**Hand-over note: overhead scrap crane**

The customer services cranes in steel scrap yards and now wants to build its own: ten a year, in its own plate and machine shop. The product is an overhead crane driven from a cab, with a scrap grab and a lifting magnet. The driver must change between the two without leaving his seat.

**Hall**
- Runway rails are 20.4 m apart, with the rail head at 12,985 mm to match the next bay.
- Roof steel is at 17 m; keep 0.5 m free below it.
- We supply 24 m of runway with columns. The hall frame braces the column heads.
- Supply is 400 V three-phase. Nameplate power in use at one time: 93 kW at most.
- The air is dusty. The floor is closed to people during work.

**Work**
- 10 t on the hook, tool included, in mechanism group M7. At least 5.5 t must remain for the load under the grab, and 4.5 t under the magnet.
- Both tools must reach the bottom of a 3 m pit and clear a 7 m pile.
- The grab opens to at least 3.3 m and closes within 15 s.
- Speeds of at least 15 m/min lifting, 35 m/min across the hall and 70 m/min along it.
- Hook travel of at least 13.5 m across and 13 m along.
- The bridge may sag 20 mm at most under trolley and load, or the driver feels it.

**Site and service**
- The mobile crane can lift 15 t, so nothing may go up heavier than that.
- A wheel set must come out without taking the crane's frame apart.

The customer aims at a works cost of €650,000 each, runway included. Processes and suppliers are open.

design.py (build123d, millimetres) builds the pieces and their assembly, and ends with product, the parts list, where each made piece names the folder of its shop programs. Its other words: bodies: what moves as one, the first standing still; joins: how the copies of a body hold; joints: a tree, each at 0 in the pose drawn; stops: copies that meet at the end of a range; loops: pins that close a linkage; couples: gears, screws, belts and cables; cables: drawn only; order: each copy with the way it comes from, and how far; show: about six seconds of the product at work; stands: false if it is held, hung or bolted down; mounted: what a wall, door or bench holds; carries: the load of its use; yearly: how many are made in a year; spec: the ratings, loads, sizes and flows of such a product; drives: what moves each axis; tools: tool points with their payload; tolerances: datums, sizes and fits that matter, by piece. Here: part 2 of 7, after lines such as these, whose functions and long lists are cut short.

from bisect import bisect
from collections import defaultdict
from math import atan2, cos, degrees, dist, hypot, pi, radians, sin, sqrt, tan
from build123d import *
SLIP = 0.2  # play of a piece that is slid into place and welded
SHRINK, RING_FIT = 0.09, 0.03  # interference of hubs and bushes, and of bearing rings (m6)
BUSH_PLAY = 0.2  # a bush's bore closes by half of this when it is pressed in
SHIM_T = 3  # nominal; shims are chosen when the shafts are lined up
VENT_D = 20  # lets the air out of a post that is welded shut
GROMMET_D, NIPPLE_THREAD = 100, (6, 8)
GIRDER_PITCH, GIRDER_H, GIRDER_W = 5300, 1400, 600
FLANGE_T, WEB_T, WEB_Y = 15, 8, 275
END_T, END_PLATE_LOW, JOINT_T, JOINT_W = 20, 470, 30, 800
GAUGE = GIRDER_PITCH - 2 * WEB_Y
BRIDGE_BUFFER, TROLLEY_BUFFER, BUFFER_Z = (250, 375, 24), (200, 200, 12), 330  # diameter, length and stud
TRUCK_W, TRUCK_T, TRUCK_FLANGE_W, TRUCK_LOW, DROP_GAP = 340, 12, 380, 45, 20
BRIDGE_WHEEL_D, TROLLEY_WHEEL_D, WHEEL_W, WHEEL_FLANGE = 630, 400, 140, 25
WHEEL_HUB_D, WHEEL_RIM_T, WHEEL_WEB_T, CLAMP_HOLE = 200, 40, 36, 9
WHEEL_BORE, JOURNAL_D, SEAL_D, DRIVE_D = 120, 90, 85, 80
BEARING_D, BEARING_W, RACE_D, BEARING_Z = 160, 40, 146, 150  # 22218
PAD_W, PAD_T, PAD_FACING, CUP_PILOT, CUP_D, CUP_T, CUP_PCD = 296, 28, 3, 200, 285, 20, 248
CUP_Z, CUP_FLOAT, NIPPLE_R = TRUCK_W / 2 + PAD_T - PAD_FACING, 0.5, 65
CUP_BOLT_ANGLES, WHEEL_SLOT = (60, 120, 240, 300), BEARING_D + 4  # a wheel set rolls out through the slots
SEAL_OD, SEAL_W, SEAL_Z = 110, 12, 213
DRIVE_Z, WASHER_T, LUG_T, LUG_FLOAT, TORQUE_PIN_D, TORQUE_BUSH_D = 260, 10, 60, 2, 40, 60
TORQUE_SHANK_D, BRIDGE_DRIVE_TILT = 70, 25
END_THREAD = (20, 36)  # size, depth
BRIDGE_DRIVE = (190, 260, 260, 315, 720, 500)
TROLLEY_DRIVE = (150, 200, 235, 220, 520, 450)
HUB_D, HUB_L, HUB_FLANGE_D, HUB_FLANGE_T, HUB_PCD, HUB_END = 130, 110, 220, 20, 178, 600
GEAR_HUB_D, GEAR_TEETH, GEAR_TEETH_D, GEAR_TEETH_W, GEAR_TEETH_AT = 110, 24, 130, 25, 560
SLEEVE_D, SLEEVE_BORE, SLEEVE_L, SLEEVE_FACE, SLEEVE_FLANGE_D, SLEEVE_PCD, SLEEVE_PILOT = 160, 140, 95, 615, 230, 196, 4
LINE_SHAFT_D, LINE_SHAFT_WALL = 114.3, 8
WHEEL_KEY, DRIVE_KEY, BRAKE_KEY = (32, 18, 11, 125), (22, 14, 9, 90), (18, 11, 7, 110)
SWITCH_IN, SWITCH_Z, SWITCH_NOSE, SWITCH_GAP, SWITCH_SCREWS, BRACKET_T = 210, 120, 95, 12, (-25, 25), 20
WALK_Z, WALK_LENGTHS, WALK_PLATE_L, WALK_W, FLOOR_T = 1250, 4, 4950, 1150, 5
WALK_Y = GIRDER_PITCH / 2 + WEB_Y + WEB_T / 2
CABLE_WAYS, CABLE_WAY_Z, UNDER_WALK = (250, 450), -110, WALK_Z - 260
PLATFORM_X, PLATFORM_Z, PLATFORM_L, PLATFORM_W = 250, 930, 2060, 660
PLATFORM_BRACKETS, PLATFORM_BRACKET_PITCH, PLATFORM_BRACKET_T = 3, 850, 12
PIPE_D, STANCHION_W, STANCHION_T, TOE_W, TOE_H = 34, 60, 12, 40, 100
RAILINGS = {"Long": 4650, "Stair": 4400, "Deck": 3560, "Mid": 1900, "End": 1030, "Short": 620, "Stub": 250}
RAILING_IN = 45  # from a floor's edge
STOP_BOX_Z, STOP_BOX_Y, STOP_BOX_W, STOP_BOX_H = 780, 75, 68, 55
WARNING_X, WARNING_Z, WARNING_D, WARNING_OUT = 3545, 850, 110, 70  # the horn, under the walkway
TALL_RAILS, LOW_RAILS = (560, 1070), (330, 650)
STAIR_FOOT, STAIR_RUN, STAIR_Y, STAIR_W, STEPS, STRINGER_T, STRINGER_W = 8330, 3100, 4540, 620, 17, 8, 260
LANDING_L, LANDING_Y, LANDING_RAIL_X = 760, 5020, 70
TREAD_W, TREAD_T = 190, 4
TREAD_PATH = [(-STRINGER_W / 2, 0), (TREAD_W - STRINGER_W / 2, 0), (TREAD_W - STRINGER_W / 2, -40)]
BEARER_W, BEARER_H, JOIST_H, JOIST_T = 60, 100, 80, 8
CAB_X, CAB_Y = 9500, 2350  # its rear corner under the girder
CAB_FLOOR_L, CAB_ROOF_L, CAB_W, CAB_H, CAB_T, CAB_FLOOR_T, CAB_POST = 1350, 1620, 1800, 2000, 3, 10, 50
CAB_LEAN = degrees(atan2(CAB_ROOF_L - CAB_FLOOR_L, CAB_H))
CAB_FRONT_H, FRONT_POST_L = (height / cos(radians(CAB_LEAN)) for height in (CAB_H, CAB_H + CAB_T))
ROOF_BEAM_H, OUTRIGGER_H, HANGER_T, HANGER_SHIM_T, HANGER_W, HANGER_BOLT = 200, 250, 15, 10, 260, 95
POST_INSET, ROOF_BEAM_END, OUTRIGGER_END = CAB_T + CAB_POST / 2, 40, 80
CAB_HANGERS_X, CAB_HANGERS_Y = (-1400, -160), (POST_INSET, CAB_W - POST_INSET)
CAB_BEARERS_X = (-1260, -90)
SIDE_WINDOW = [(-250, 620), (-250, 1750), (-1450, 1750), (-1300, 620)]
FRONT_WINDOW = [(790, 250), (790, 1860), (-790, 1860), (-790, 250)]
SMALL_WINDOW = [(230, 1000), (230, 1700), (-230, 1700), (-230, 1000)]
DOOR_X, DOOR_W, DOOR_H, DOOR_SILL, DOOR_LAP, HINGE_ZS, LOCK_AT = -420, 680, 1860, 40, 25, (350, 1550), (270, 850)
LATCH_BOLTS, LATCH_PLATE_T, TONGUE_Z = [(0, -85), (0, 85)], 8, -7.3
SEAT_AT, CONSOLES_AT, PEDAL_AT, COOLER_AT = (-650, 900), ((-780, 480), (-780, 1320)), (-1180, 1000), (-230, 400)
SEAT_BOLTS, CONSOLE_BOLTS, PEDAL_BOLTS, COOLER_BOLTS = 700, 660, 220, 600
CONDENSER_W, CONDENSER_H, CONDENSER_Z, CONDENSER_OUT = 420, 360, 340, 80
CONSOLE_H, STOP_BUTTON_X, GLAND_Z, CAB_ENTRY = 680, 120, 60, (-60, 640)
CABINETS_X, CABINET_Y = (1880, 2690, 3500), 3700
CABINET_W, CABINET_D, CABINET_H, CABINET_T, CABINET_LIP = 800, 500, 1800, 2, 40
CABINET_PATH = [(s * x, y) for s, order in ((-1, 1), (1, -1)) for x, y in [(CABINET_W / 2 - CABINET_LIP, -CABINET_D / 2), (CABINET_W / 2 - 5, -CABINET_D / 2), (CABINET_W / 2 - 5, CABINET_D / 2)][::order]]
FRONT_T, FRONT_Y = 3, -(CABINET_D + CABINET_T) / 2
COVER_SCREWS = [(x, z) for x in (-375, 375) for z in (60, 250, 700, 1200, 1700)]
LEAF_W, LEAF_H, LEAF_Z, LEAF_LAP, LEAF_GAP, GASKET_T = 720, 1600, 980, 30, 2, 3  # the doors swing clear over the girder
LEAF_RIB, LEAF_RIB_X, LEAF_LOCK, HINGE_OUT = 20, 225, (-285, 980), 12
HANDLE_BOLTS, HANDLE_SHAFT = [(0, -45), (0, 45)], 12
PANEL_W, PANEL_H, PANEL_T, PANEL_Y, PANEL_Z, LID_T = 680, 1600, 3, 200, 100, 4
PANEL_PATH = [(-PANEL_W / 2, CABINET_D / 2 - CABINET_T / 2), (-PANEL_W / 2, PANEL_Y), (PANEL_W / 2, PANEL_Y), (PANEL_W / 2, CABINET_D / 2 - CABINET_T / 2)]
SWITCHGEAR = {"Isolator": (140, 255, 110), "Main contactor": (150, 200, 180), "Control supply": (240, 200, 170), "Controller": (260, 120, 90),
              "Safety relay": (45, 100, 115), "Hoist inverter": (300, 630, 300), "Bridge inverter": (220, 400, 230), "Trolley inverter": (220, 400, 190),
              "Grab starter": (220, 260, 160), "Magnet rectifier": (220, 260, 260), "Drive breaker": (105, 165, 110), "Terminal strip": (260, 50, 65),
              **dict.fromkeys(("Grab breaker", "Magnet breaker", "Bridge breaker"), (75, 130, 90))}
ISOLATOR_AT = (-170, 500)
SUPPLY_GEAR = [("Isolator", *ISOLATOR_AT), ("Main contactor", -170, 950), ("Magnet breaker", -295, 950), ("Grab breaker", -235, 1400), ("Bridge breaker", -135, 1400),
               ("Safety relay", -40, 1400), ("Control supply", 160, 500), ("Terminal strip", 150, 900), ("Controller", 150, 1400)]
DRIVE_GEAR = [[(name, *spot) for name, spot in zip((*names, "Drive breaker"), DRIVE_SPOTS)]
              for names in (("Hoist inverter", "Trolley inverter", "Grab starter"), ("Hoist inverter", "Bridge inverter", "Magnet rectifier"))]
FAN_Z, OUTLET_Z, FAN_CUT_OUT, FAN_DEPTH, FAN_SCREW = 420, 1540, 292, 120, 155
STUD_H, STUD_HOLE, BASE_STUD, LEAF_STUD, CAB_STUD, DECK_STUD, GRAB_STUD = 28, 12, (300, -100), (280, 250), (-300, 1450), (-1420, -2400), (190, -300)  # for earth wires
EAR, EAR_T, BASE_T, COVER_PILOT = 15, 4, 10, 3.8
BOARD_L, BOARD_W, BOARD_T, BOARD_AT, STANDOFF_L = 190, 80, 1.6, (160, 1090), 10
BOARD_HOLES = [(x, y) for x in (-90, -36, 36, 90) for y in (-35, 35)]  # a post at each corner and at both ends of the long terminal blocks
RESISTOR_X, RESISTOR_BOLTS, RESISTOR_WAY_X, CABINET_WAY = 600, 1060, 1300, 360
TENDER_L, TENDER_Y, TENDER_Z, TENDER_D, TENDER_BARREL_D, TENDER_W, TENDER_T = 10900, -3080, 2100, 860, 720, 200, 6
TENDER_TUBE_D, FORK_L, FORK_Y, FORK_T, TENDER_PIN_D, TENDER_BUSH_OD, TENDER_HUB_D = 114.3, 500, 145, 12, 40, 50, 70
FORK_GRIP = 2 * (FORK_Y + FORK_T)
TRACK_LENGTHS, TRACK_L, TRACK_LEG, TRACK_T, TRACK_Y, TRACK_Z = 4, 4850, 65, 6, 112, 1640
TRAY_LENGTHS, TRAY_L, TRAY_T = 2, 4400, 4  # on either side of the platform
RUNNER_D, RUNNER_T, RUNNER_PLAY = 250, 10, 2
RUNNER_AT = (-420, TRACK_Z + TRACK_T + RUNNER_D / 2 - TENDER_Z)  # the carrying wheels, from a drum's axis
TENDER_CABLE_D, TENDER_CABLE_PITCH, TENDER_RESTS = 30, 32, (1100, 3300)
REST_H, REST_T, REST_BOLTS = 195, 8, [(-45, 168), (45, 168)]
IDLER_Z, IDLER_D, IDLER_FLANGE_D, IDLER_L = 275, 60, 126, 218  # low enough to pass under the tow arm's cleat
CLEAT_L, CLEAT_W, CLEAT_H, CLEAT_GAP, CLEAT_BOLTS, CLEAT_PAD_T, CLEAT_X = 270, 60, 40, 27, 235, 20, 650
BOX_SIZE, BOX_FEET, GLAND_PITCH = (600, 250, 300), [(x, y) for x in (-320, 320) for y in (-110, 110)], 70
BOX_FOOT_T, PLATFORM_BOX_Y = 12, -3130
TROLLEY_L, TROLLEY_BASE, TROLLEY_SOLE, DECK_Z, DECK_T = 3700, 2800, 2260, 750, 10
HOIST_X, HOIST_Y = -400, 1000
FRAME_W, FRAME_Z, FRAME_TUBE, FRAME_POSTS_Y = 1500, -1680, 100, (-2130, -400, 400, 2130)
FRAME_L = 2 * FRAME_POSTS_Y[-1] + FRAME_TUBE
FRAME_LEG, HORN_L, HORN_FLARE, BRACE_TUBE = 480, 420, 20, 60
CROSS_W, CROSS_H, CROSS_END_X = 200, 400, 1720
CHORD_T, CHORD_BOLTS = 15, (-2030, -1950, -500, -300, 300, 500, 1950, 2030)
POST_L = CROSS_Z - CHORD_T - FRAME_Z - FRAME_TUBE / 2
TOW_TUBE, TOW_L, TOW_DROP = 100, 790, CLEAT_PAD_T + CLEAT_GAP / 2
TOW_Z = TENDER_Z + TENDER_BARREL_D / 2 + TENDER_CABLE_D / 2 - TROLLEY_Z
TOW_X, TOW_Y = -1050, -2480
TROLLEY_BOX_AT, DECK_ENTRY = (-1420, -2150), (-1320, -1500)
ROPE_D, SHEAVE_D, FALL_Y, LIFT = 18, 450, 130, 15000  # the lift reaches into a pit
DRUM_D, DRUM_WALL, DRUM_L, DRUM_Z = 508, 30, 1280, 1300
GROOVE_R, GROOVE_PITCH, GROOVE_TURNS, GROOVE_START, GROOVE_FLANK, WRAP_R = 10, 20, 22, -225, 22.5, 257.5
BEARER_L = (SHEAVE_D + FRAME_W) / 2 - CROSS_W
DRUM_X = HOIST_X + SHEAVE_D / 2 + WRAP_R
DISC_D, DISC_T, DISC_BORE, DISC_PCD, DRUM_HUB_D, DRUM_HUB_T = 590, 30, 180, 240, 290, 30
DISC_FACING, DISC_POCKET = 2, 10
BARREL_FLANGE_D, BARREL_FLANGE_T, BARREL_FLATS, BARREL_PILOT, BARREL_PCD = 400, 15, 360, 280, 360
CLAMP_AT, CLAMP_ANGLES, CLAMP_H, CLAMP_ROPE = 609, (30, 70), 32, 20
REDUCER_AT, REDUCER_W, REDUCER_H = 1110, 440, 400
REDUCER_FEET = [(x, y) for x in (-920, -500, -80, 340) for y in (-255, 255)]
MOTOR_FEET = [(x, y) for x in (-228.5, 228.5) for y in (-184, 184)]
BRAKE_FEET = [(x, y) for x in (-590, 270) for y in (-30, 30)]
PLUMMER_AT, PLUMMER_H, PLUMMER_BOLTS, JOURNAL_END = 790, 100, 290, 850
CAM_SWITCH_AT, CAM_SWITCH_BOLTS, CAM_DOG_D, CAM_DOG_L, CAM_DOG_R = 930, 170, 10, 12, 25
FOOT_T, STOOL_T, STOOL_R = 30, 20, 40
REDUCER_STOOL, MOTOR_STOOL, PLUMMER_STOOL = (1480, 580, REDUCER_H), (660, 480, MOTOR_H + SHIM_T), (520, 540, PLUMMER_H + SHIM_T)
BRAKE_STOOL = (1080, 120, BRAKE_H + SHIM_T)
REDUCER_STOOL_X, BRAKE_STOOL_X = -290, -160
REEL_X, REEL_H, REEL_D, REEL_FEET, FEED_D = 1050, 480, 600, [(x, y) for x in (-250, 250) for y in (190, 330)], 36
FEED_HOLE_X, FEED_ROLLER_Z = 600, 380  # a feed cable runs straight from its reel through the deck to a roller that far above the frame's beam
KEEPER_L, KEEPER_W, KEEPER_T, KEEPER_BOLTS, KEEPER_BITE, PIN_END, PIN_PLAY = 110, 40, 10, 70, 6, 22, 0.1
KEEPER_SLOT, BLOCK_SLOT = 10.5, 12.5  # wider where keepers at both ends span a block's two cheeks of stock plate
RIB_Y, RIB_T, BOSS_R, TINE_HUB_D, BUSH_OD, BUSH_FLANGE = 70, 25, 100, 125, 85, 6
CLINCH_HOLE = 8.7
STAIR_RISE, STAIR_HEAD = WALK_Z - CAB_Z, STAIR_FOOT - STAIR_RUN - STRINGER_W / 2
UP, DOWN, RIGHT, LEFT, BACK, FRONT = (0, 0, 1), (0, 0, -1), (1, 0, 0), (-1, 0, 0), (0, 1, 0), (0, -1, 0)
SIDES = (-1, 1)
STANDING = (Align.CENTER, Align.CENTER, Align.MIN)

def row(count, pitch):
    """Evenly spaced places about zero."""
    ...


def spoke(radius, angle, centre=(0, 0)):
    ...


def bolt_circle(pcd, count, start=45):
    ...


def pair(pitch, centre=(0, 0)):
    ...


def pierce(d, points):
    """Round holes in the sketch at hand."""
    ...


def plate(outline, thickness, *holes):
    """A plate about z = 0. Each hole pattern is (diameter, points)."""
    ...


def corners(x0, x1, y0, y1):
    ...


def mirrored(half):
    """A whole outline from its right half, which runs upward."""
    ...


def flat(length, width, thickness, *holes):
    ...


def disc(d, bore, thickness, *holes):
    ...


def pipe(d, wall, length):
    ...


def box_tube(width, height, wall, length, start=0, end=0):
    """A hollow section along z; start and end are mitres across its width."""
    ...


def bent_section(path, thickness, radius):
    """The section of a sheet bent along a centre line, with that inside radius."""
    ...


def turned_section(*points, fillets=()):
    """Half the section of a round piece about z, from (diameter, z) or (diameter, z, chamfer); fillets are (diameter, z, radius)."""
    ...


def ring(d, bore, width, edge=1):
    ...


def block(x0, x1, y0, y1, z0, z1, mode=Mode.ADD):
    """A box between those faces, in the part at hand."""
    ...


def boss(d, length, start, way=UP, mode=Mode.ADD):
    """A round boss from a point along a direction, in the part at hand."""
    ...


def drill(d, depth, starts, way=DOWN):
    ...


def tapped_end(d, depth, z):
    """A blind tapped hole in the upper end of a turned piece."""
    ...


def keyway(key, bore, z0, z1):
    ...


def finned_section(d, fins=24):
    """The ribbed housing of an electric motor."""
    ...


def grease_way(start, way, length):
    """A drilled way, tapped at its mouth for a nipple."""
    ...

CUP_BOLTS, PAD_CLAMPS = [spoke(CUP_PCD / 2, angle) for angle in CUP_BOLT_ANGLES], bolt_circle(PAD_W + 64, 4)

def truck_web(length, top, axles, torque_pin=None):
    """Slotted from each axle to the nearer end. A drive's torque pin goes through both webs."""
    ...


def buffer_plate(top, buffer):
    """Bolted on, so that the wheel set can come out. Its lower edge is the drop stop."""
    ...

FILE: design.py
def pad_blank(bore):
    """Open toward +x, like the web that it is welded on."""
    with BuildPart() as part:
        with BuildSketch():
            RectangleRounded(PAD_W, PAD_W, 20)
            pierce(bore, [(0, 0)])
            Rectangle(PAD_W, WHEEL_SLOT, align=(Align.MIN, Align.CENTER), mode=Mode.SUBTRACT)
            pierce(16, CUP_BOLTS)
            pierce(CLAMP_HOLE, PAD_CLAMPS)
        extrude(amount=PAD_T)
    return part.part


def make_bearing_pad():
    """Faced and bored after welding, in line with the truck's other pads."""
    with BuildPart() as part:
        add(pad_blank(CUP_PILOT))
        drill(PAD_W + 4, PAD_FACING, [(0, 0, PAD_T)])
    return part.part


def bearing_cup(face, *end):
    """The outer ring slides in its bore (H7), with end float for the width of the welded truck."""
    mouth, seat, floor, pilot = BEARING_Z - 12, BEARING_Z + BEARING_W + CUP_FLOAT, BEARING_Z + BEARING_W + 10, CUP_PILOT - 0.1
    with BuildPart() as part:
        revolve(turned_section((144, floor), (144, seat), (BEARING_D, seat), (BEARING_D, mouth, 1), (pilot, mouth, 1), (pilot, CUP_Z),
                               (CUP_D, CUP_Z, 1), (CUP_D, CUP_Z + CUP_T, 1), *end), Axis.Z)
        drill(17.5, CUP_T, [(*p, CUP_Z) for p in CUP_BOLTS], UP)
        grease_way((NIPPLE_R, 0, face), DOWN, face - floor)
    return part.part


def make_blind_cup():
    return bearing_cup(CUP_Z + CUP_T, (0, CUP_Z + CUP_T), (0, BEARING_Z + BEARING_W + 10))


def make_seal_cup():
    nose, bore = SEAL_Z + SEAL_W, SEAL_D + 7
    return bearing_cup(nose, (150, CUP_Z + CUP_T), (150, nose, 1), (SEAL_OD, nose, 1), (SEAL_OD, SEAL_Z), (bore, SEAL_Z), (bore, BEARING_Z + BEARING_W + 10))


def make_shaft_seal():
    return ring(SEAL_OD, SEAL_D, SEAL_W)


def gear_motor(size):
    """A parallel-shaft gear case with its torque lug, motor, terminal box and the cowl over brake and fan."""
    radius, width, offset, motor_d, motor_l, arm = size
    with BuildPart() as part:
        with BuildSketch():
            with Locations((offset / 2 - 10, 0)):
                RectangleRounded(offset + 2 * radius - 20, 2 * radius, 0.7 * radius)
        extrude(amount=width)
        chamfer(part.edges().group_by(Axis.Z)[-1], 15)
        with BuildSketch():
            with Locations((arm - 60, 0)):
                SlotOverall(220, 100)
        extrude(amount=LUG_T)
        boss(motor_d, 25, (offset, 0, width))
        extrude(Pos(offset, 0, width + 25) * finned_section(motor_d), amount=0.6 * motor_l - 25)
        boss(motor_d + 4, 0.4 * motor_l, (offset, 0, width + 0.6 * motor_l))
        chamfer(part.edges().sort_by(Axis.Z)[-1], 25)
        block(offset + 0.4 * motor_d, offset + motor_d / 2 + 70, -70, 70, width + 100, width + 250)
        drill(110.4, width, [(0, 0, 0)], UP)
        drill(TORQUE_BUSH_D, LUG_T, [(arm, 0, 0)], UP)
    return part.part


def hollow_shaft(length):
    """Its keyway runs right through."""
    with BuildPart() as part:
        add(ring(110, DRIVE_D + 0.04, length, 0.5))
        keyway(DRIVE_KEY, DRIVE_D, 0, length)
    return part.part


def make_bridge_gear_motor():
    return gear_motor(BRIDGE_DRIVE)


def make_bridge_hollow_shaft():
    return hollow_shaft(BRIDGE_DRIVE[1])


def make_trolley_gear_motor():
    return gear_motor(TROLLEY_DRIVE)


def make_trolley_hollow_shaft():
    return hollow_shaft(HUB_END - HUB_L - DRIVE_Z)


def make_torque_pin():
    """It lies in both webs of its truck, with a keeper plate on the outer one."""
    start, shoulder, end = -TRUCK_W / 2 - PIN_END, DRIVE_Z - LUG_FLOAT, DRIVE_Z + LUG_T + LUG_FLOAT
    shank, d = TORQUE_SHANK_D - PIN_PLAY, TORQUE_PIN_D - PIN_PLAY
    with BuildPart() as part:
        revolve(turned_section((0, start), (shank, start, 2), (shank, shoulder, 2), (d, shoulder), (d, end, 1), (0, end)), Axis.Z)
        keeper_slot(TORQUE_SHANK_D, -(TRUCK_W + KEEPER_T) / 2)
        tapped_end(*END_THREAD, end)
    return part.part


def make_torque_bush():
    return ring(TORQUE_BUSH_D + SHRINK, TORQUE_PIN_D, LUG_T + 2 * LUG_FLOAT)


def make_end_washer():
    return disc(100, 22, WASHER_T)


def flanged_hub_section(bore):
    """The flange's face is z = 0."""
    return turned_section((bore, 0, 1), (HUB_FLANGE_D, 0, 1), (HUB_FLANGE_D, -HUB_FLANGE_T, 1), (HUB_D, -HUB_FLANGE_T), (HUB_D, -HUB_L, 1), (bore, -HUB_L, 1))


def coupling_teeth(play=0):
    with BuildSketch() as sketch:
        Circle(GEAR_TEETH_D / 2 - 4 + play)
        with PolarLocations(GEAR_TEETH_D / 2 - 2, GEAR_TEETH):
            Rectangle(12 + 2 * play, 8 + play)
    return sketch.sketch


def make_coupling_hub():
    """Of a gear coupling; it is keyed on a driven axle of the trolley, and comes off with a puller."""
    with BuildPart() as part:
        boss(GEAR_HUB_D, HUB_L, (0, 0, HUB_END), DOWN)
        extrude(Pos(0, 0, GEAR_TEETH_AT) * coupling_teeth(), amount=GEAR_TEETH_W / 2, both=True)
        drill(DRIVE_D - RING_FIT, HUB_L, [(0, 0, HUB_END)])
        keyway(DRIVE_KEY, DRIVE_D, HUB_END - HUB_L, HUB_END)
    return part.part


def make_coupling_sleeve():
    """It rocks on the hub's teeth, and slides 10 either way along them."""
    back, neck, lip = SLEEVE_FACE - SLEEVE_L, SLEEVE_FACE - HUB_FLANGE_T, GEAR_HUB_D + SLIP
    with BuildPart() as part:
        revolve(turned_section((lip, back), (SLEEVE_D, back, 3), (SLEEVE_D, neck), (SLEEVE_FLANGE_D, neck, 1), (SLEEVE_FLANGE_D, SLEEVE_FACE, 1),
                               (SLEEVE_BORE, SLEEVE_FACE, 1), (SLEEVE_BORE, neck), (lip, neck)), Axis.Z)
        extrude(Pos(0, 0, neck) * coupling_teeth(SLIP), amount=back + 10 - neck, mode=Mode.SUBTRACT)
        drill(17.5, HUB_FLANGE_T, [(*p, SLEEVE_FACE) for p in bolt_circle(SLEEVE_PCD, 4)])
    return part.part


def make_line_shaft():
    return pipe(LINE_SHAFT_D, LINE_SHAFT_WALL, GAUGE - 2 * (SLEEVE_FACE + HUB_FLANGE_T))


def make_line_shaft_flange():
    """Its face is z = 0, with a pilot for the coupling's sleeve; a spigot sets it in the pipe's raw bore."""
    pilot, spigot, end = SLEEVE_BORE - 0.1, LINE_SHAFT_D - 2 * LINE_SHAFT_WALL - 1.3, HUB_FLANGE_T + 20
    with BuildPart() as part:
        revolve(turned_section((0, -SLEEVE_PILOT), (pilot, -SLEEVE_PILOT, 1), (pilot, 0), (SLEEVE_FLANGE_D, 0, 1), (SLEEVE_FLANGE_D, HUB_FLANGE_T, 1),
                               (spigot, HUB_FLANGE_T), (spigot, end, 2), (0, end)), Axis.Z)
        drill(16, HUB_FLANGE_T, [(*p, 0) for p in bolt_circle(SLEEVE_PCD, 4)], UP)
    return part.part


def make_switch_bracket():
    return flat(60, 110, BRACKET_T, (6, [(0, z) for z in SWITCH_SCREWS]))


def make_limit_switch():
    with BuildPart() as part:
        block(-20, 20, -SWITCH_NOSE, 45, 0, 30)
        chamfer(part.edges().filter_by(Axis.Y).group_by(Axis.Z)[-1], 4)
        boss(20, 20, (0, 45, 15), BACK)
        drill(6.6, 30, [(0, z, 0) for z in SWITCH_SCREWS], UP)
    return part.part


# Walkway, platform, stair and railings. Floors and treads are of tread plate


def make_walkway_floor():
    return flat(WALK_PLATE_L, WALK_W, FLOOR_T)


def make_cabinet_floor():
    """The length of the walkway to the right of its middle, with the ways for the cables."""
    at = lambda x: (x - WALK_PLATE_L / 2, CABINET_Y - WALK_Y - WALK_W / 2)
    return flat(WALK_PLATE_L, WALK_W, FLOOR_T, (CABINET_WAY, [at(x) for x in CABINETS_X]), (GROMMET_D, [at(RESISTOR_WAY_X)]), (11, pair(RESISTOR_BOLTS, at(RESISTOR_X))))


def make_landing_floor():
    return plate(corners(-LANDING_L, 0, 0, LANDING_Y - WALK_Y - WALK_W), FLOOR_T)


def make_walkway_bracket():
    return plate([(0, -380), (WALK_W, -100), (WALK_W, 0), (0, 0)], WEB_T, (150, [(y, CABLE_WAY_Z) for y in CABLE_WAYS]))


def make_landing_bearer():
    return box_tube(BEARER_W, BEARER_H, 4, LANDING_Y - WALK_Y - 600)


def make_long_toe_board():
    return box_tube(TOE_W, TOE_H, 3, RAILINGS["Long"])


def make_mid_toe_board():
    return box_tube(TOE_W, TOE_H, 3, RAILINGS["Mid"])


def make_short_toe_board():
    return box_tube(TOE_W, TOE_H, 3, RAILINGS["Short"])


def make_deck_toe_board():
    return box_tube(TOE_W, TOE_H, 3, RAILINGS["Deck"])


def make_end_toe_board():
    return box_tube(TOE_W, TOE_H, 3, RAILINGS["End"])


def make_stub_toe_board():
    return box_tube(TOE_W, TOE_H, 3, RAILINGS["Stub"])


def make_platform_floor():
    return flat(PLATFORM_L, PLATFORM_W, FLOOR_T, (11, [(x, y - PLATFORM_BOX_Y - WALK_Y - PLATFORM_W / 2) for x, y in BOX_FEET]))


def make_platform_bracket():
    return plate([(0, -200), (PLATFORM_W, -60), (PLATFORM_W, 0), (0, 0)], PLATFORM_BRACKET_T)


def make_platform_joist():
    return flat(PLATFORM_BRACKET_PITCH - PLATFORM_BRACKET_T, JOIST_H, JOIST_T)


def stanchion(rails):
    with BuildPart() as part:
        with BuildSketch() as outline:
            Rectangle(STANCHION_W, rails[-1] + 30, align=(Align.CENTER, Align.MIN))
            fillet(outline.vertices().group_by(Axis.Y)[-1], 25)
            pierce(PIPE_D + SLIP, [(0, z) for z in rails])
        extrude(amount=STANCHION_T / 2, both=True)
    return part.part


def make_tall_stanchion():
    return stanchion(TALL_RAILS)


def make_low_stanchion():
    return stanchion(LOW_RAILS)


def make_long_handrail():
    return pipe(PIPE_D, 3, RAILINGS["Long"])


def make_stair_handrail():
    return pipe(PIPE_D, 3, RAILINGS["Stair"])


def make_mid_handrail():
    return pipe(PIPE_D, 3, RAILINGS["Mid"])


def make_short_handrail():
    return pipe(PIPE_D, 3, RAILINGS["Short"])


def make_deck_handrail():
    return pipe(PIPE_D, 3, RAILINGS["Deck"])


def make_end_handrail():
    return pipe(PIPE_D, 3, RAILINGS["End"])


def make_stub_handrail():
    return pipe(PIPE_D, 3, RAILINGS["Stub"])


def make_handrail_plug():
    with BuildPart() as part:
        revolve(turned_section((0, -12), (PIPE_D - 5.5, -12, 1), (PIPE_D - 5.5, 0), (PIPE_D, 0), (PIPE_D, 4, 2), (0, 4)), Axis.Z)
    return part.part


def make_toe_board_plug():
    with BuildPart() as part:
        for inset, radius, height in ((0, 6, 4), (5.5, 3, -12)):
            with BuildSketch():
                RectangleRounded(TOE_W - inset, TOE_H - inset, radius)
            extrude(amount=height)
    return part.part


def make_stair_stringer():
    half = STRINGER_W / 2
    return plate([(-half, 0), (half, 0), (half - STAIR_RUN, STAIR_RISE), (-half - STAIR_RUN, STAIR_RISE), (-half - STAIR_RUN, STAIR_RISE - 100)], STRINGER_T)


def make_stair_tread():
    with BuildPart() as part:
        extrude(bent_section(TREAD_PATH, TREAD_T, 1.5 * TREAD_T), amount=STAIR_W / 2, both=True)
    return part.part


# Cab

CAB_SIDE = [(0, 0), (0, CAB_H), (-CAB_ROOF_L, CAB_H), (-CAB_FLOOR_L, 0)]
CAB_FITTINGS = [("Seat", SEAT_AT, SEAT_BOLTS, 0), *[("Console", at, CONSOLE_BOLTS, 0) for at in CONSOLES_AT], ("Brake pedal", PEDAL_AT, PEDAL_BOLTS, 90), ("Air conditioner", COOLER_AT, COOLER_BOLTS, 90)]
BACK_POSTS, FRONT_POSTS = ([(x, y) for y in CAB_HANGERS_Y] for x in (-POST_INSET, POST_INSET / cos(radians(CAB_LEAN)) - CAB_FLOOR_L))
HANGER_BOLTS = corners(-HANGER_BOLT, HANGER_BOLT, -HANGER_BOLT, HANGER_BOLT)


def make_cab_floor():
    """It runs on behind the cab as the stair's lower landing."""
    holes = [spoke(s * pitch / 2, turn, at) for _, at, pitch, turn in CAB_FITTINGS for s in SIDES]
    left, right, far = -CAB_FLOOR_L - 10, LANDING_RAIL_X + RAILING_IN, LANDING_Y - CAB_Y
    return plate([(left, -10), (10, -10), (10, CAB_W), (right, CAB_W), (right, far), (left, far)], CAB_FLOOR_T, (10, holes), (STUD_HOLE, [CAB_STUD]), (VENT_D, BACK_POSTS + FRONT_POSTS))


def make_cab_bearer():
    """Under the cab and its landing."""
    return box_tube(BEARER_W, BEARER_H, 4, LANDING_Y - CAB_Y)


def make_cab_cross_bearer():
    return box_tube(BEARER_W, BEARER_H, 4, CAB_BEARERS_X[1] - CAB_BEARERS_X[0] - BEARER_W)


def make_cab_roof():
    """It carries nothing: the posts go through it to the roof beams."""
    with BuildPart() as part:
        add(plate(corners(-CAB_ROOF_L - 10, 10, -10, CAB_W + 10), CAB_T, (GROMMET_D, [CAB_ENTRY])))
        with Locations(*BACK_POSTS, *[(x + CAB_FLOOR_L - CAB_ROOF_L, y) for x, y in FRONT_POSTS]):
            Box(CAB_POST + 2, CAB_POST + 2, CAB_T, mode=Mode.SUBTRACT)
    return part.part


def wall(outline, opening, *holes):
    with BuildPart() as part:
        add(plate(outline, CAB_T, *holes))
        with BuildSketch() as cut_out:
            Polygon(*opening, align=None)
            fillet(cut_out.vertices(), 30)
        extrude(amount=CAB_T, both=True, mode=Mode.SUBTRACT)
    return part.part


def make_cab_window_wall():
    return wall(CAB_SIDE, SIDE_WINDOW)


def make_cab_door_wall():
    half = DOOR_W / 2 - DOOR_LAP
    return wall(CAB_SIDE, corners(DOOR_X - half, DOOR_X + half, DOOR_SILL + DOOR_LAP, DOOR_SILL + DOOR_H - DOOR_LAP))


def make_cab_back_wall():
    with BuildPart() as part:
        add(wall(corners(CAB_T - CAB_W / 2, CAB_W / 2 - CAB_T, 0, CAB_H), SMALL_WINDOW))
        with Locations((COOLER_AT[1] - CAB_W / 2, CONDENSER_Z)):
            Box(CONDENSER_W + 2, CONDENSER_H + 2, CAB_T, mode=Mode.SUBTRACT)
    return part.part


def make_cab_front_wall():
    return wall(corners(CAB_T - CAB_W / 2, CAB_W / 2 - CAB_T, 0, CAB_FRONT_H - 0.5), FRONT_WINDOW)


def make_cab_door():
    return wall(corners(-DOOR_W / 2, DOOR_W / 2, DOOR_SILL, DOOR_SILL + DOOR_H), SMALL_WINDOW, (20, [LOCK_AT]), (6.6, [(LOCK_AT[0], LOCK_AT[1] + z) for _, z in LATCH_BOLTS]))


def make_cab_back_post():
    return box_tube(CAB_POST, CAB_POST, 4, CAB_H + CAB_T)


def make_cab_front_post():
    return box_tube(CAB_POST, CAB_POST, 4, FRONT_POST_L, -CAB_LEAN, -CAB_LEAN)


def make_roof_beam():
    return box_tube(100, ROOF_BEAM_H, 5, CAB_ROOF_L + 2 * ROOF_BEAM_END)


def make_outrigger():
    return box_tube(100, OUTRIGGER_H, 8, CAB_W + 2 * OUTRIGGER_END)


def make_hanger_plate():
    return flat(HANGER_W, HANGER_W, HANGER_T, (17.5, HANGER_BOLTS))


def make_hanger_shim():
    """Chosen to level the cab."""
    return flat(HANGER_W, HANGER_W, HANGER_SHIM_T, (17.5, HANGER_BOLTS))


def opening(outline, grow):
    """A window's cut-out, grown or shrunk all round."""
    with BuildSketch() as sketch:
        Polygon(*outline, align=None)
        fillet(sketch.vertices(), 30)
        offset(amount=grow)
    return sketch.sketch


def window_frame(outline, bars=False):
    """Bonded over the joint between pane and wall."""
    (x, low), (_, top), (left, _) = outline[:3]
    with BuildPart() as part:
        with BuildSketch():
            add(opening(outline, 30))
            add(opening(outline, -20), mode=Mode.SUBTRACT)
            if bars:
                with Locations(((x + left) / 2, (low + top) / 2)):
                    Rectangle(50, top - low)
                    Rectangle(x - left, 40)
                add(opening(outline, 30), mode=Mode.INTERSECT)
        extrude(amount=CAB_T / 2, both=True)
    return part.part


def pane(outline):
    with BuildPart() as part:
        extrude(opening(outline, -3), amount=-6)
    return part.part


def make_side_window_frame():
    return window_frame(SIDE_WINDOW, bars=True)


def make_front_window_frame():
    return window_frame(FRONT_WINDOW)


def make_small_window_frame():
    return window_frame(SMALL_WINDOW)


def make_side_pane():
    return pane(SIDE_WINDOW)


def make_front_pane():
    return pane(FRONT_WINDOW)


def make_small_pane():
    return pane(SMALL_WINDOW)


def make_hinge_pin_half():
    with BuildPart() as part:
        boss(20, 60, (0, 0, 0), DOWN)
        block(-6, 6, -12, 0, -60, 0)
        boss(10, 35, (0, 0, 0))
    return part.part


def make_hinge_socket_half(hand):
    with BuildPart() as part:
        boss(20, 60, (0, 0, 0))
        block(-45, 0, 8 * hand, 2 * hand, 0, 60)
        drill(10.2, 40, [(0, 0, 0)], UP)
    return part.part


def make_latch_plate():
    with BuildPart() as part:
        block(-20, 20, -100, 100, 0, LATCH_PLATE_T)
        drill(16.2, LATCH_PLATE_T, [(0, 0, 0)], UP)
        drill(6.6, LATCH_PLATE_T, [(*p, 0) for p in LATCH_BOLTS], UP)
    return part.part


def make_latch_handle():
    """The outer lever on its spindle, which ends in a square."""
    with BuildPart() as part:
        revolve(turned_section((0, TONGUE_Z), (16, TONGUE_Z), (16, LATCH_PLATE_T), (24, LATCH_PLATE_T), (24, 53, 2), (0, 53)), Axis.Z)
        boss(18, 120, (0, 0, 40), RIGHT)
        block(-5, 5, -5, 5, TONGUE_Z - 5, TONGUE_Z)
        drill(6, 10, [(0, 0, TONGUE_Z - 5)], UP)
    return part.part


def make_latch_tongue():
    """It reaches behind the door's jamb, and carries the inner lever."""
    with BuildPart() as part:
        revolve(turned_section((6.6, TONGUE_Z - 10), (30, TONGUE_Z - 10), (30, -CAB_T - 0.2), (16.2, -CAB_T - 0.2), (16.2, TONGUE_Z), (6.6, TONGUE_Z)), Axis.Z)
        with BuildSketch(Plane.YZ.offset(-10)):
            Polygon(*mirrored([(10, TONGUE_Z - 6), (10, TONGUE_Z - 3), (3, TONGUE_Z)]), align=None)
        extrude(amount=-60)
        block(11, 23, -8, 8, -45, TONGUE_Z)
        boss(18, 110, (10, 0, -45), RIGHT)
        block(-5.05, 5.05, -5.05, 5.05, TONGUE_Z - 6, TONGUE_Z, Mode.SUBTRACT)
    return part.part


def make_door_stop():
    return flat(60, 100, 12)


def foot_plate(pitch, width):
    """The base of a bought unit, with two holes for M10."""
    block(-pitch / 2 - 20, pitch / 2 + 20, -width / 2, width / 2, 0, BASE_T)
    drill(11, BASE_T, [(*p, 0) for p in pair(pitch)], UP)


def make_seat():
    with BuildPart() as part:
        with BuildSketch(Plane.XZ) as side:
            Polygon((-250, 380), (220, 380), (310, 1150), (210, 1150), (130, 490), (-250, 500), align=None)
            fillet(side.vertices(), 35)
        extrude(amount=240, both=True)
        boss(140, 385, (0, 0, 0))
        foot_plate(SEAT_BOLTS, 300)
    return part.part


def make_console():
    with BuildPart() as part:
        block(-290, 290, -120, 120, 0, CONSOLE_H)
        chamfer(part.edges().group_by(Axis.Z)[-1], 15)
        for x in (-190, -50):  # master controllers
            revolve(Pos(x, 0, CONSOLE_H) * turned_section((0, 0), (80, 0), (16, 50), (16, 130), (42, 145), (42, 185, 8), (0, 185)), Axis((x, 0, 0), UP))
        block(-280, 280, -110, 110, BASE_T, CONSOLE_H - 15, Mode.SUBTRACT)
        drill(22, 15, [(STOP_BUTTON_X, 0, CONSOLE_H)])
        drill(60, 10, [(290, 0, GLAND_Z)], LEFT)
        foot_plate(CONSOLE_BOLTS, 200)
    return part.part


def make_emergency_stop():
    with BuildPart() as part:
        revolve(turned_section((0, -35), (22, -35), (22, 0), (30, 0), (30, 20), (40, 20), (40, 36, 5), (0, 36)), Axis.Z)
    return part.part


def make_stop_box():
    """The case of a stop button, with an ear for two bolts."""
    with BuildPart() as part:
        with Locations((0, STOP_BOX_Y)):
            Box(STOP_BOX_W, STOP_BOX_W, STOP_BOX_H, align=STANDING)
        fillet(part.edges().filter_by(Axis.Z), 6)
        block(-20, 20, -40, STOP_BOX_Y, 0, 30)
        drill(6.6, 30, [(0, z, 0) for z in SWITCH_SCREWS], UP)
        drill(22, 40, [(0, STOP_BOX_Y, STOP_BOX_H)])
    return part.part


def make_warning_horn():
    """Its mouth looks down; an ear takes two bolts."""
    with BuildPart() as part:
        block(-20, 20, -60, 45, 0, 30)
        boss(WARNING_D, 90, (0, -45, WARNING_OUT), FRONT)
        with Locations(Plane((0, -135, WARNING_OUT), z_dir=FRONT)):
            Cone(20, 70, 180, align=STANDING)
            Cone(17, 67, 180, align=STANDING, mode=Mode.SUBTRACT)
        drill(6.6, 30, [(0, z, 0) for z in SWITCH_SCREWS], UP)
    return part.part


def make_brake_pedal():
    with BuildPart() as part:
        with BuildSketch(Plane.YZ):
            Polygon((-100, 0), (100, 0), (100, 110), (-100, 30), align=None)
        extrude(amount=60, both=True)
        foot_plate(PEDAL_BOLTS, 120)
    return part.part

def louvred_case(length, width, height, pitch):
    with BuildPart() as part:
        Box(length, width, height, align=STANDING)
        with Locations(*[(0, s * width / 2, 0.6 * height + z) for s in SIDES for z in row(8, 0.08 * height)]):
            Box(length - 100, 20, 0.04 * height, mode=Mode.SUBTRACT)
        foot_plate(pitch, width - 40)
    return part.part


def make_air_conditioner():
    """A packaged unit. Its condenser stands out through the cab's back wall, and drains there."""
    back = COOLER_AT[0] - CONDENSER_OUT
    with BuildPart() as part:
        add(louvred_case(COOLER_BOLTS - 80, 280, 560, COOLER_BOLTS))
        with Locations((0, back, CONDENSER_Z)):
            Box(CONDENSER_W, -back, CONDENSER_H, align=(Align.CENTER, Align.MIN, Align.CENTER))
            with Locations(*[(0, 0, z) for z in row(7, 40)]):
                Box(CONDENSER_W - 60, 20, 20, mode=Mode.SUBTRACT)
        drill(16, 20, [(0, back + 30, CONDENSER_Z - CONDENSER_H / 2)], UP)
    return part.part


# Electrics


def make_braking_resistor():
    return louvred_case(RESISTOR_BOLTS - 80, 460, 800, RESISTOR_BOLTS)


def make_cabinet_shell():
    with BuildPart() as part:
        extrude(bent_section(CABINET_PATH, CABINET_T, CABINET_T), amount=CABINET_H, dir=UP)
        drill(COVER_PILOT, 2 * CABINET_T, [(x, -CABINET_D / 2 - CABINET_T, z) for x, z in COVER_SCREWS], BACK)
    return part.part


def make_cabinet_base():
    return flat(CABINET_W, CABINET_D + 10, LID_T, (CABINET_WAY, [(0, 0)]), (STUD_HOLE, [BASE_STUD]))


def make_cabinet_roof():
    return flat(CABINET_W, CABINET_D + 25, LID_T)


FAN_SCREWS = corners(-FAN_SCREW, FAN_SCREW, -FAN_SCREW, FAN_SCREW)


def leaf_outline(inset=0):
    with BuildSketch() as sketch:
        with Locations((0, LEAF_Z)):
            RectangleRounded(LEAF_W - 2 * inset, LEAF_H - 2 * inset, 10)
    return sketch.sketch


def make_cabinet_front():
    with BuildPart() as part:
        with BuildSketch():
            Rectangle(CABINET_W - 8, CABINET_H, align=(Align.CENTER, Align.MIN))
            add(leaf_outline(LEAF_LAP), mode=Mode.SUBTRACT)
            pierce(5.5, COVER_SCREWS)
        extrude(amount=FRONT_T)
    return part.part


def make_door_gasket():
    """Drawn at its free thickness; the door squeezes it by a third."""
    with BuildPart() as part:
        with BuildSketch():
            add(leaf_outline(10))
            add(leaf_outline(20), mode=Mode.SUBTRACT)
        extrude(amount=GASKET_T)
    return part.part


def cabinet_door(*holes, vents=()):
    with BuildPart() as part:
        with BuildSketch():
            add(leaf_outline())
            for d, points in ((STUD_HOLE, [LEAF_STUD]), (20, [LEAF_LOCK]), (6.6, [(LEAF_LOCK[0], LEAF_LOCK[1] + z) for _, z in LATCH_BOLTS]), *holes):
                pierce(d, points)
            for z in vents:
                with Locations((0, z)):
                    Rectangle(FAN_CUT_OUT, FAN_CUT_OUT, mode=Mode.SUBTRACT)
                pierce(COVER_PILOT, [(x, y + z) for x, y in FAN_SCREWS])
        extrude(amount=CABINET_T / 2, both=True)
    return part.part


def make_supply_door():
    """Closed: this cabinet's 200 W leave through its skin."""
    return cabinet_door((40, [ISOLATOR_AT]), (6.6, [(ISOLATOR_AT[0], ISOLATOR_AT[1] + z) for _, z in HANDLE_BOLTS]))


def make_drive_door():
    """The fan blows filtered air in below, and it leaves by a second filter above."""
    return cabinet_door(vents=(FAN_Z, OUTLET_Z))


def make_door_rib():
    return box_tube(LEAF_RIB, LEAF_RIB, 2, LEAF_H - 4 * LEAF_LAP)


def make_outlet_filter():
    """A mat behind louvres, with a flange on the door's outside."""
    with BuildPart() as part:
        Box(2 * FAN_SCREW + 16, 2 * FAN_SCREW + 16, EAR_T, align=STANDING)
        Box(FAN_CUT_OUT - 2, FAN_CUT_OUT - 2, 50)
        with Locations(*[(0, y, 25) for y in row(12, 22)]):
            Box(260, 10, 20, mode=Mode.SUBTRACT)
        drill(5.5, EAR_T, [(*p, 0) for p in FAN_SCREWS], UP)
    return part.part


def make_filter_fan():
    with BuildPart() as part:
        add(make_outlet_filter())
        boss(260, FAN_DEPTH, (0, 0, 0), DOWN)
    return part.part


def make_isolator_handle():
    """It takes a padlock when off, and lets the door open only then."""
    with BuildPart() as part:
        with BuildSketch():
            RectangleRounded(70, 115, 8)
            pierce(6.6, HANDLE_BOLTS)
        extrude(amount=LATCH_PLATE_T)
        boss(62, 30, (0, 0, 0))
        with BuildSketch(Plane.XY.offset(30)):
            with Locations((30, 0)):
                SlotOverall(125, 24)
        extrude(amount=22)
        drill(9, 24, [(70, -12, 41)], BACK)
        drill(30, 25, [(0, 0, 0)], UP)  # for the shaft's dog
    return part.part


def ear_holes(name, x, z):
    return [(x, z + s * (SWITCHGEAR[name][1] / 2 + EAR)) for s in SIDES]


def mounting_panel(gear, *holes):
    with BuildPart() as part:
        extrude(Pos(0, 0, PANEL_Z) * bent_section(PANEL_PATH, PANEL_T, PANEL_T), amount=PANEL_H, dir=UP)
        for d, points in ((CLINCH_HOLE, [p for unit in gear for p in ear_holes(*unit)]), *holes):
            drill(d, 2 * PANEL_T, [(x, PANEL_Y - PANEL_T, z) for x, z in points], BACK)
    return part.part


def make_supply_panel():
    return mounting_panel(SUPPLY_GEAR, (3, [(BOARD_AT[0] + x, BOARD_AT[1] + z) for x, z in BOARD_HOLES]))


def make_drive_panel():
    return mounting_panel(DRIVE_GEAR[0])


def make_switchgear(name):
    """A panel-mounted unit: terminal steps above and below, a shallow recess in the front, two fixing ears."""
    width, height, depth = SWITCHGEAR[name]
    with BuildPart() as part:
        Box(width, height, 0.6 * depth, align=STANDING)
        Box(width, 0.75 * height, depth, align=STANDING)
        block(-0.3 * width, 0.3 * width, 0, 0.25 * height, depth - 3, depth, Mode.SUBTRACT)
        Box(0.8 * width, height + 4 * EAR, EAR_T, align=STANDING)
        drill(6.6, EAR_T, [(*p, 0) for p in ear_holes(name, 0, 0)], UP)
    return part.part


def make_isolator():
    """With the shaft that reaches the handle in the door."""
    with BuildPart() as part:
        add(make_switchgear("Isolator"))
        Box(HANDLE_SHAFT, HANDLE_SHAFT, PANEL_Y - FRONT_Y + 25, align=STANDING)
    return part.part


def make_signal_board():
    with BuildPart() as part:
        with BuildSketch():
            Rectangle(BOARD_L, BOARD_W)
            pierce(3.2, BOARD_HOLES)
        extrude(amount=BOARD_T)
    return part.part


def make_standoff():
    with BuildPart() as part:
        with BuildSketch():
            RegularPolygon(2.75, 6, major_radius=False)
        extrude(amount=STANDOFF_L)
        boss(3, 6, (0, 0, 0), DOWN)
        drill(3, 7, [(0, 0, STANDOFF_L)])
    return part.part


def pan_screw(d, length, head_d, head_h):
    with BuildPart() as part:
        revolve(turned_section((0, -length), (d, -length), (d, 0), (head_d, 0), (head_d, head_h, head_h / 3), (0, head_h)), Axis.Z)
    return part.part


def make_board_screw():
    return pan_screw(3, 6, 5.6, 2.4)


def make_cover_screw():
    return pan_screw(4.8, 13, 9.5, 3.7)


# Cable tender


def make_track_post():
    """Stands on the edge of the top flange; y = 0 is the track's middle."""
    foot = -GIRDER_PITCH / 2 - GIRDER_W / 2 - TENDER_Y
    top, reach = TRACK_Z - GIRDER_H, TRACK_Y + TRACK_LEG
    return plate([(foot + 10, 0), (foot + 130, 0), (reach, top), (-reach, top), (-reach, top - 60), (foot - 60, top - 90)], 10)


def make_tender_track():
    with BuildPart() as part:
        with BuildSketch():
            Polygon((0, 0), (TRACK_LEG, 0), (TRACK_LEG, TRACK_T), (TRACK_T, TRACK_T), (TRACK_T, TRACK_LEG), (0, TRACK_LEG), align=None)
        extrude(amount=TRACK_L)
    return part.part


def make_cable_tray():
    """The floor between the two angles of the track, on which the cables' lower run lies."""
    return flat(TRAY_L, 2 * TRACK_Y, TRAY_T)


def make_tender_wheel():
    return disc(RUNNER_D, TENDER_HUB_D + SLIP, RUNNER_T)


def make_tender_disc():
    return disc(TENDER_D, TENDER_HUB_D + SLIP, TENDER_T)


def make_tender_barrel():
    return pipe(TENDER_BARREL_D, 3, TENDER_W)


def make_tender_hub():
    return ring(TENDER_HUB_D, TENDER_BUSH_OD, 2 * (FORK_Y - BUSH_FLANGE - 1))


def flanged_bush(pin_d, d, length):
    """The flange lies above z = 0; the shank is a press fit in a bore of d."""
    bore = pin_d + BUSH_PLAY
    with BuildPart() as part:
        revolve(turned_section((bore, -length, 0.5), (d + SHRINK, -length, 1), (d + SHRINK, 0), (d + 20, 0), (d + 20, BUSH_FLANGE, 0.5), (bore, BUSH_FLANGE, 1)), Axis.Z)
    return part.part


def make_tender_bush():
    return flanged_bush(TENDER_PIN_D, TENDER_BUSH_OD, 40)


def keeper_slot(d, z, width=KEEPER_SLOT):
    block(d / 2 - KEEPER_BITE, d, -d, d, z - width / 2, z + width / 2, Mode.SUBTRACT)


def kept_pin(d, grip, ends=(1,), slot=KEEPER_SLOT):
    """A pin through lugs that measure grip outside, slotted for a keeper plate (DIN 15058). A wider slot opens outward, so the pin stays located."""
    half = grip / 2 + PIN_END
    with BuildPart() as part:
        revolve(turned_section((0, -half), (d - PIN_PLAY, -half, 2), (d - PIN_PLAY, half, 2), (0, half)), Axis.Z)
        for s in ends:
            keeper_slot(d, s * (grip + KEEPER_T + slot - KEEPER_SLOT) / 2, slot)
    return part.part


def keeper_holes(d, centre, angle=90):
    """The two tapped holes beside a pin, for a keeper that lies toward that angle."""
    middle = spoke(d / 2 - KEEPER_BITE + KEEPER_W / 2, angle, centre)
    return [spoke(s * KEEPER_BOLTS / 2, angle + 90, middle) for s in SIDES]


def make_keeper_plate():
    return flat(KEEPER_W, KEEPER_L, KEEPER_T, (13.5, [(0, y) for y in row(2, KEEPER_BOLTS)]))


def make_tender_pin():
    return kept_pin(TENDER_PIN_D, FORK_GRIP)


def make_tender_fork():
    """It holds a drum, and has a leg for the carrying wheels."""
    x, z = RUNNER_AT
    heel = 2 * x + FORK_L
    return plate([(-FORK_L, z - 50), (heel, z - 50), (heel, -165), (heel + 100, -65), (70, -65), (70, 65), (-FORK_L, 65)], FORK_T,
                 (TENDER_PIN_D, [(0, 0), RUNNER_AT]), (12, keeper_holes(TENDER_PIN_D, (0, 0), 180) + keeper_holes(TENDER_PIN_D, RUNNER_AT)))


def make_tender_yoke():
    return flat(FORK_GRIP + 30, 160, FORK_T, (30, [(0, 0)]))


def make_tender_tube():
    return pipe(TENDER_TUBE_D, 4.5, TENDER_L / 2 - FORK_L - 1.5 * FORK_T)


def make_cable_rest():
    """It stands on the tube, under a roller for the cables' upper run."""
    return plate(mirrored([(50, -80), (80, -50), (80, REST_H)]), REST_T, (TENDER_TUBE_D + SLIP, [(0, 0)]), (10, REST_BOLTS))


def make_roller_bracket():
    """With the roller's spindle, in the coordinates of its rest."""
    half = IDLER_L / 2 + 0.5
    with BuildPart() as part:
        block(-70, 70, REST_H - 50, REST_H, REST_T / 2, REST_T / 2 + BASE_T)
        block(-half, half, REST_H, REST_H + 8, -20, 20)
        for s in SIDES:
            block(s * half, s * (half + 8), REST_H, IDLER_Z + 20, -20, 20)
        boss(20, 2 * half, (-half, IDLER_Z, 0), RIGHT)
        drill(11, BASE_T, [(*p, REST_T / 2) for p in REST_BOLTS], UP)
    return part.part


def make_cable_roller():
    half, inside = IDLER_L / 2, TENDER_W / 2
    with BuildPart() as part:
        revolve(turned_section((20.2, -half), (IDLER_FLANGE_D, -half), (IDLER_FLANGE_D, -inside, 4), (IDLER_D, -inside),
                               (IDLER_D, inside), (IDLER_FLANGE_D, inside, 4), (IDLER_FLANGE_D, half), (20.2, half)), Axis.Z)
    return part.part


# Trolley frame


def make_trolley_web(driven=False):
    axles = pair(TROLLEY_BASE, (0, TROLLEY_WHEEL_D / 2))
    return truck_web(TROLLEY_L, DECK_Z - DECK_T, axles, spoke(TROLLEY_DRIVE[5], 180, axles[1]) if driven else None)


def make_trolley_drive_web():
    return make_trolley_web(driven=True)


def make_trolley_diaphragm():
    """The cross girders end on a side frame's inner web; this takes half their load over to the outer one."""
    return flat(TRUCK_W - 2 * TRUCK_T, DECK_Z - DECK_T - TRUCK_LOW, TRUCK_T)


def make_trolley_sole():
    return flat(TROLLEY_SOLE, TRUCK_FLANGE_W, FLANGE_T)


def make_trolley_end():
    return buffer_plate(DECK_Z - DECK_T, TROLLEY_BUFFER)


def make_cross_girder():
    return box_tube(CROSS_W, CROSS_H, 8, GAUGE - TRUCK_W)


def make_hanger_girder():
    """A cross girder that the hanging frame is bolted to."""
    length, thickness = GAUGE - TRUCK_W, 12
    with BuildPart() as part:
        add(box_tube(CROSS_W, CROSS_H, thickness, length))
        drill(12, thickness, [(0, CROSS_H / 2, length / 2 + y) for y in CHORD_BOLTS], FRONT)
    return part.part


def make_deck_bearer():
    """Under a drum's plummer block, from the equalisers' cross girder to the next."""
    return flat(BEARER_L, 200, 12)


def make_trolley_deck():
    with BuildPart() as part:
        with BuildSketch():
            Rectangle(TROLLEY_L + 2 * END_T + 30, GAUGE + TRUCK_FLANGE_W)
            with Locations(*[(DRUM_X - WRAP_R, s * HOIST_Y) for s in SIDES]):
                RectangleRounded(260, DRUM_L, 60, mode=Mode.SUBTRACT)  # for the ropes
            pierce(200, [(FEED_HOLE_X, s * HOIST_Y) for s in SIDES])
            pierce(GROMMET_D, [DECK_ENTRY])
            pierce(STUD_HOLE, [DECK_STUD])
            pierce(VENT_D, [(TOW_X, TOW_Y)])
            pierce(13.5, [(REEL_X + x, s * (HOIST_Y + y)) for s in SIDES for x, y in REEL_FEET])
            pierce(10, [(TROLLEY_BOX_AT[0] + x, TROLLEY_BOX_AT[1] + y) for x, y in BOX_FEET])
        extrude(amount=DECK_T / 2, both=True)
    return part.part


def stool_path(size):
    """The centre line of a stool's section; its top face is at 0."""
    width, _, under_axis = size
    height = DRUM_Z - under_axis - DECK_Z
    return [(-width / 2, -height), (-width / 2, -STOOL_T / 2), (width / 2, -STOOL_T / 2), (width / 2, -height)]


def stool(size, *holes):
    """A plate bent to a bridge, tapped for the feet that stand on it."""
    with BuildPart() as part:
        extrude(bent_section(stool_path(size), STOOL_T, STOOL_R), amount=size[1] / 2, both=True)
        for d, points in holes:
            drill(d, STOOL_T, [(x, 0, -y) for x, y in points], FRONT)
    return part.part


def make_reducer_stool():
    return stool(REDUCER_STOOL, (20, [(x - REDUCER_STOOL_X, y) for x, y in REDUCER_FEET]))


def make_stool_rib():
    return flat(REDUCER_STOOL[0] - 140, DRUM_Z - REDUCER_H - STOOL_T - DECK_Z, STOOL_T)


def make_motor_stool():
    return stool(MOTOR_STOOL, (20, MOTOR_FEET))


def make_brake_stool():
    return stool(BRAKE_STOOL, (16, [(x - BRAKE_STOOL_X, y) for x, y in BRAKE_FEET]))


def make_plummer_stool():
    return stool(PLUMMER_STOOL, (20, [p for s in SIDES for p in pair(PLUMMER_BOLTS, (0, s * (HOIST_Y - PLUMMER_AT)))]),
                 (10, [p for s in SIDES for p in pair(CAM_SWITCH_BOLTS, (0, s * (HOIST_Y - CAM_SWITCH_AT)))]))


def make_motor_shim():
    return flat(90, 450, SHIM_T, (24, [(0, y) for _, y in MOTOR_FEET[:2]]))


def make_brake_shim():
    return plate(corners(BRAKE_FEET[0][0] - 30, BRAKE_FEET[-1][0] + 30, -58, 58), SHIM_T, (20, BRAKE_FEET))


def make_plummer_shim():
    """Under the plummer block and the cam switch behind it."""
    behind = PLUMMER_AT - CAM_SWITCH_AT
    return plate(corners(-175, 175, behind - 55, 50), SHIM_T, (24, pair(PLUMMER_BOLTS)), (13.5, pair(CAM_SWITCH_BOLTS, (0, behind))))


def make_tow_post():
    return box_tube(TOW_TUBE, TOW_TUBE, 5, TOW_Z + TOW_DROP - DECK_Z)


def make_tow_arm():
    return box_tube(TOW_TUBE, TOW_TUBE, 5, TOW_L)


def make_cleat_pad():
    return flat(CLEAT_L, CLEAT_W, CLEAT_PAD_T, (10, pair(CLEAT_BOLTS)))


def make_cable_cleat():
    """Squeezes the tender's cables against its pad by a tenth."""
    with BuildPart() as part:
        Box(CLEAT_L, CLEAT_W, CLEAT_H, align=STANDING)
        Box(6 * TENDER_CABLE_PITCH + 6, CLEAT_W, CLEAT_GAP, align=STANDING, mode=Mode.SUBTRACT)
        drill(11, CLEAT_H, [(*p, 0) for p in pair(CLEAT_BOLTS)], UP)
    return part.part


# Hanging frame

BRACE_RUN, BRACE_RISE = FRAME_POSTS_Y[-1] - FRAME_POSTS_Y[-2], POST_L - 300
BRACE_FOOT = FRAME_TUBE / 2 + 150


def make_frame_chord():
    return flat(140, FRAME_L, CHORD_T, (13.5, [(0, y) for y in CHORD_BOLTS]))


def make_frame_post():
    return box_tube(FRAME_TUBE, FRAME_TUBE, 5, POST_L)


def make_frame_beam():
    return box_tube(FRAME_TUBE, FRAME_TUBE, 5, FRAME_L)


def make_frame_crossbar():
    return box_tube(FRAME_TUBE - 20, FRAME_TUBE - 20, 5, FRAME_W - FRAME_TUBE)


def make_frame_leg():
    return box_tube(FRAME_TUBE, FRAME_TUBE, 5, FRAME_LEG)


def make_frame_horn():
    return box_tube(FRAME_TUBE, FRAME_TUBE, 5, HORN_L, -HORN_FLARE)


def make_frame_brace():
    return box_tube(BRACE_TUBE, BRACE_TUBE, 4, round(hypot(BRACE_RUN, BRACE_RISE), -1))


# Hoists


def groove_turn():
    """One turn of the right-hand groove, from where it starts."""
    with BuildPart() as turn:
        with BuildLine():
            helix = Helix(GROOVE_PITCH, GROOVE_PITCH, WRAP_R, center=(0, 0, groove_at(GROOVE_START)))
        with BuildSketch(Plane(helix @ 0, x_dir=RIGHT, z_dir=helix % 0)):
            Circle(GROOVE_R)
        sweep(is_frenet=True)
    return turn.part.rotate(Axis.Z, GROOVE_START)


def groove_at(angle):
    """How far from the drum's middle the groove has come at that angle."""
    return FALL_Y + GROOVE_PITCH * angle / 360


def make_right_hand_drum():
    """Half of the drum's thick shell, with the groove cut in it. The halves are butt-welded right through."""
    turn = groove_turn()
    with BuildPart() as part:
        Cylinder(DRUM_D / 2, DRUM_L / 2, align=STANDING)
        with Locations(*[(0, 0, GROOVE_PITCH * i) for i in range(GROOVE_TURNS + 1)]):
            add(turn, mode=Mode.SUBTRACT)
        with Locations(*[(*spoke(WRAP_R, a), groove_at(a)) for a in (GROOVE_START, GROOVE_START + 360 * (GROOVE_TURNS + 1))]):
            Sphere(GROOVE_R + 0.02, rotation=(0, 0, GROOVE_START), mode=Mode.SUBTRACT)  # run-outs
        Cylinder(DRUM_D / 2 - DRUM_WALL, DRUM_L, mode=Mode.SUBTRACT)
        for angle in CLAMP_ANGLES:
            drill(16, DRUM_WALL + 5, [(*spoke(DRUM_D / 2, angle), CLAMP_AT)], (*spoke(-1, angle), 0))
    return part.part


def make_left_hand_drum():
    return mirror(make_right_hand_drum(), about=Plane.XY)


DISC_CLAMPS, JOURNAL_BOLTS, BARREL_BOLTS = bolt_circle(DISC_D - 40, 4), bolt_circle(DISC_PCD, 6, 30), bolt_circle(BARREL_PCD, 6, 30)


def drum_disc(bore, *holes):
    """It is butt-welded to the end of the shell, stands out as its rim."""
    return disc(DISC_D, bore, DISC_T, (CLAMP_HOLE, DISC_CLAMPS), *holes)


def make_drum_disc():
    with BuildPart() as part:
        add(drum_disc(DISC_BORE, (20, JOURNAL_BOLTS)))
        drill(DRUM_HUB_D + 10, DISC_FACING, [(0, 0, DISC_T / 2)])
    return part.part


def coupling_seat():
    """Its two flats take the hoist's torque off the bolts."""
    with BuildSketch() as sketch:
        Circle(BARREL_FLANGE_D / 2 + 2)
        Rectangle(BARREL_FLATS + 0.1, DISC_D, mode=Mode.INTERSECT)
        fillet(sketch.vertices(), 12)
    return sketch.sketch


def make_coupling_disc():
    with BuildPart() as part:
        add(drum_disc(BARREL_PILOT, (16, BARREL_BOLTS)))
        extrude(Pos(0, 0, DISC_T / 2) * coupling_seat(), amount=-DISC_POCKET, mode=Mode.SUBTRACT)
    return part.part
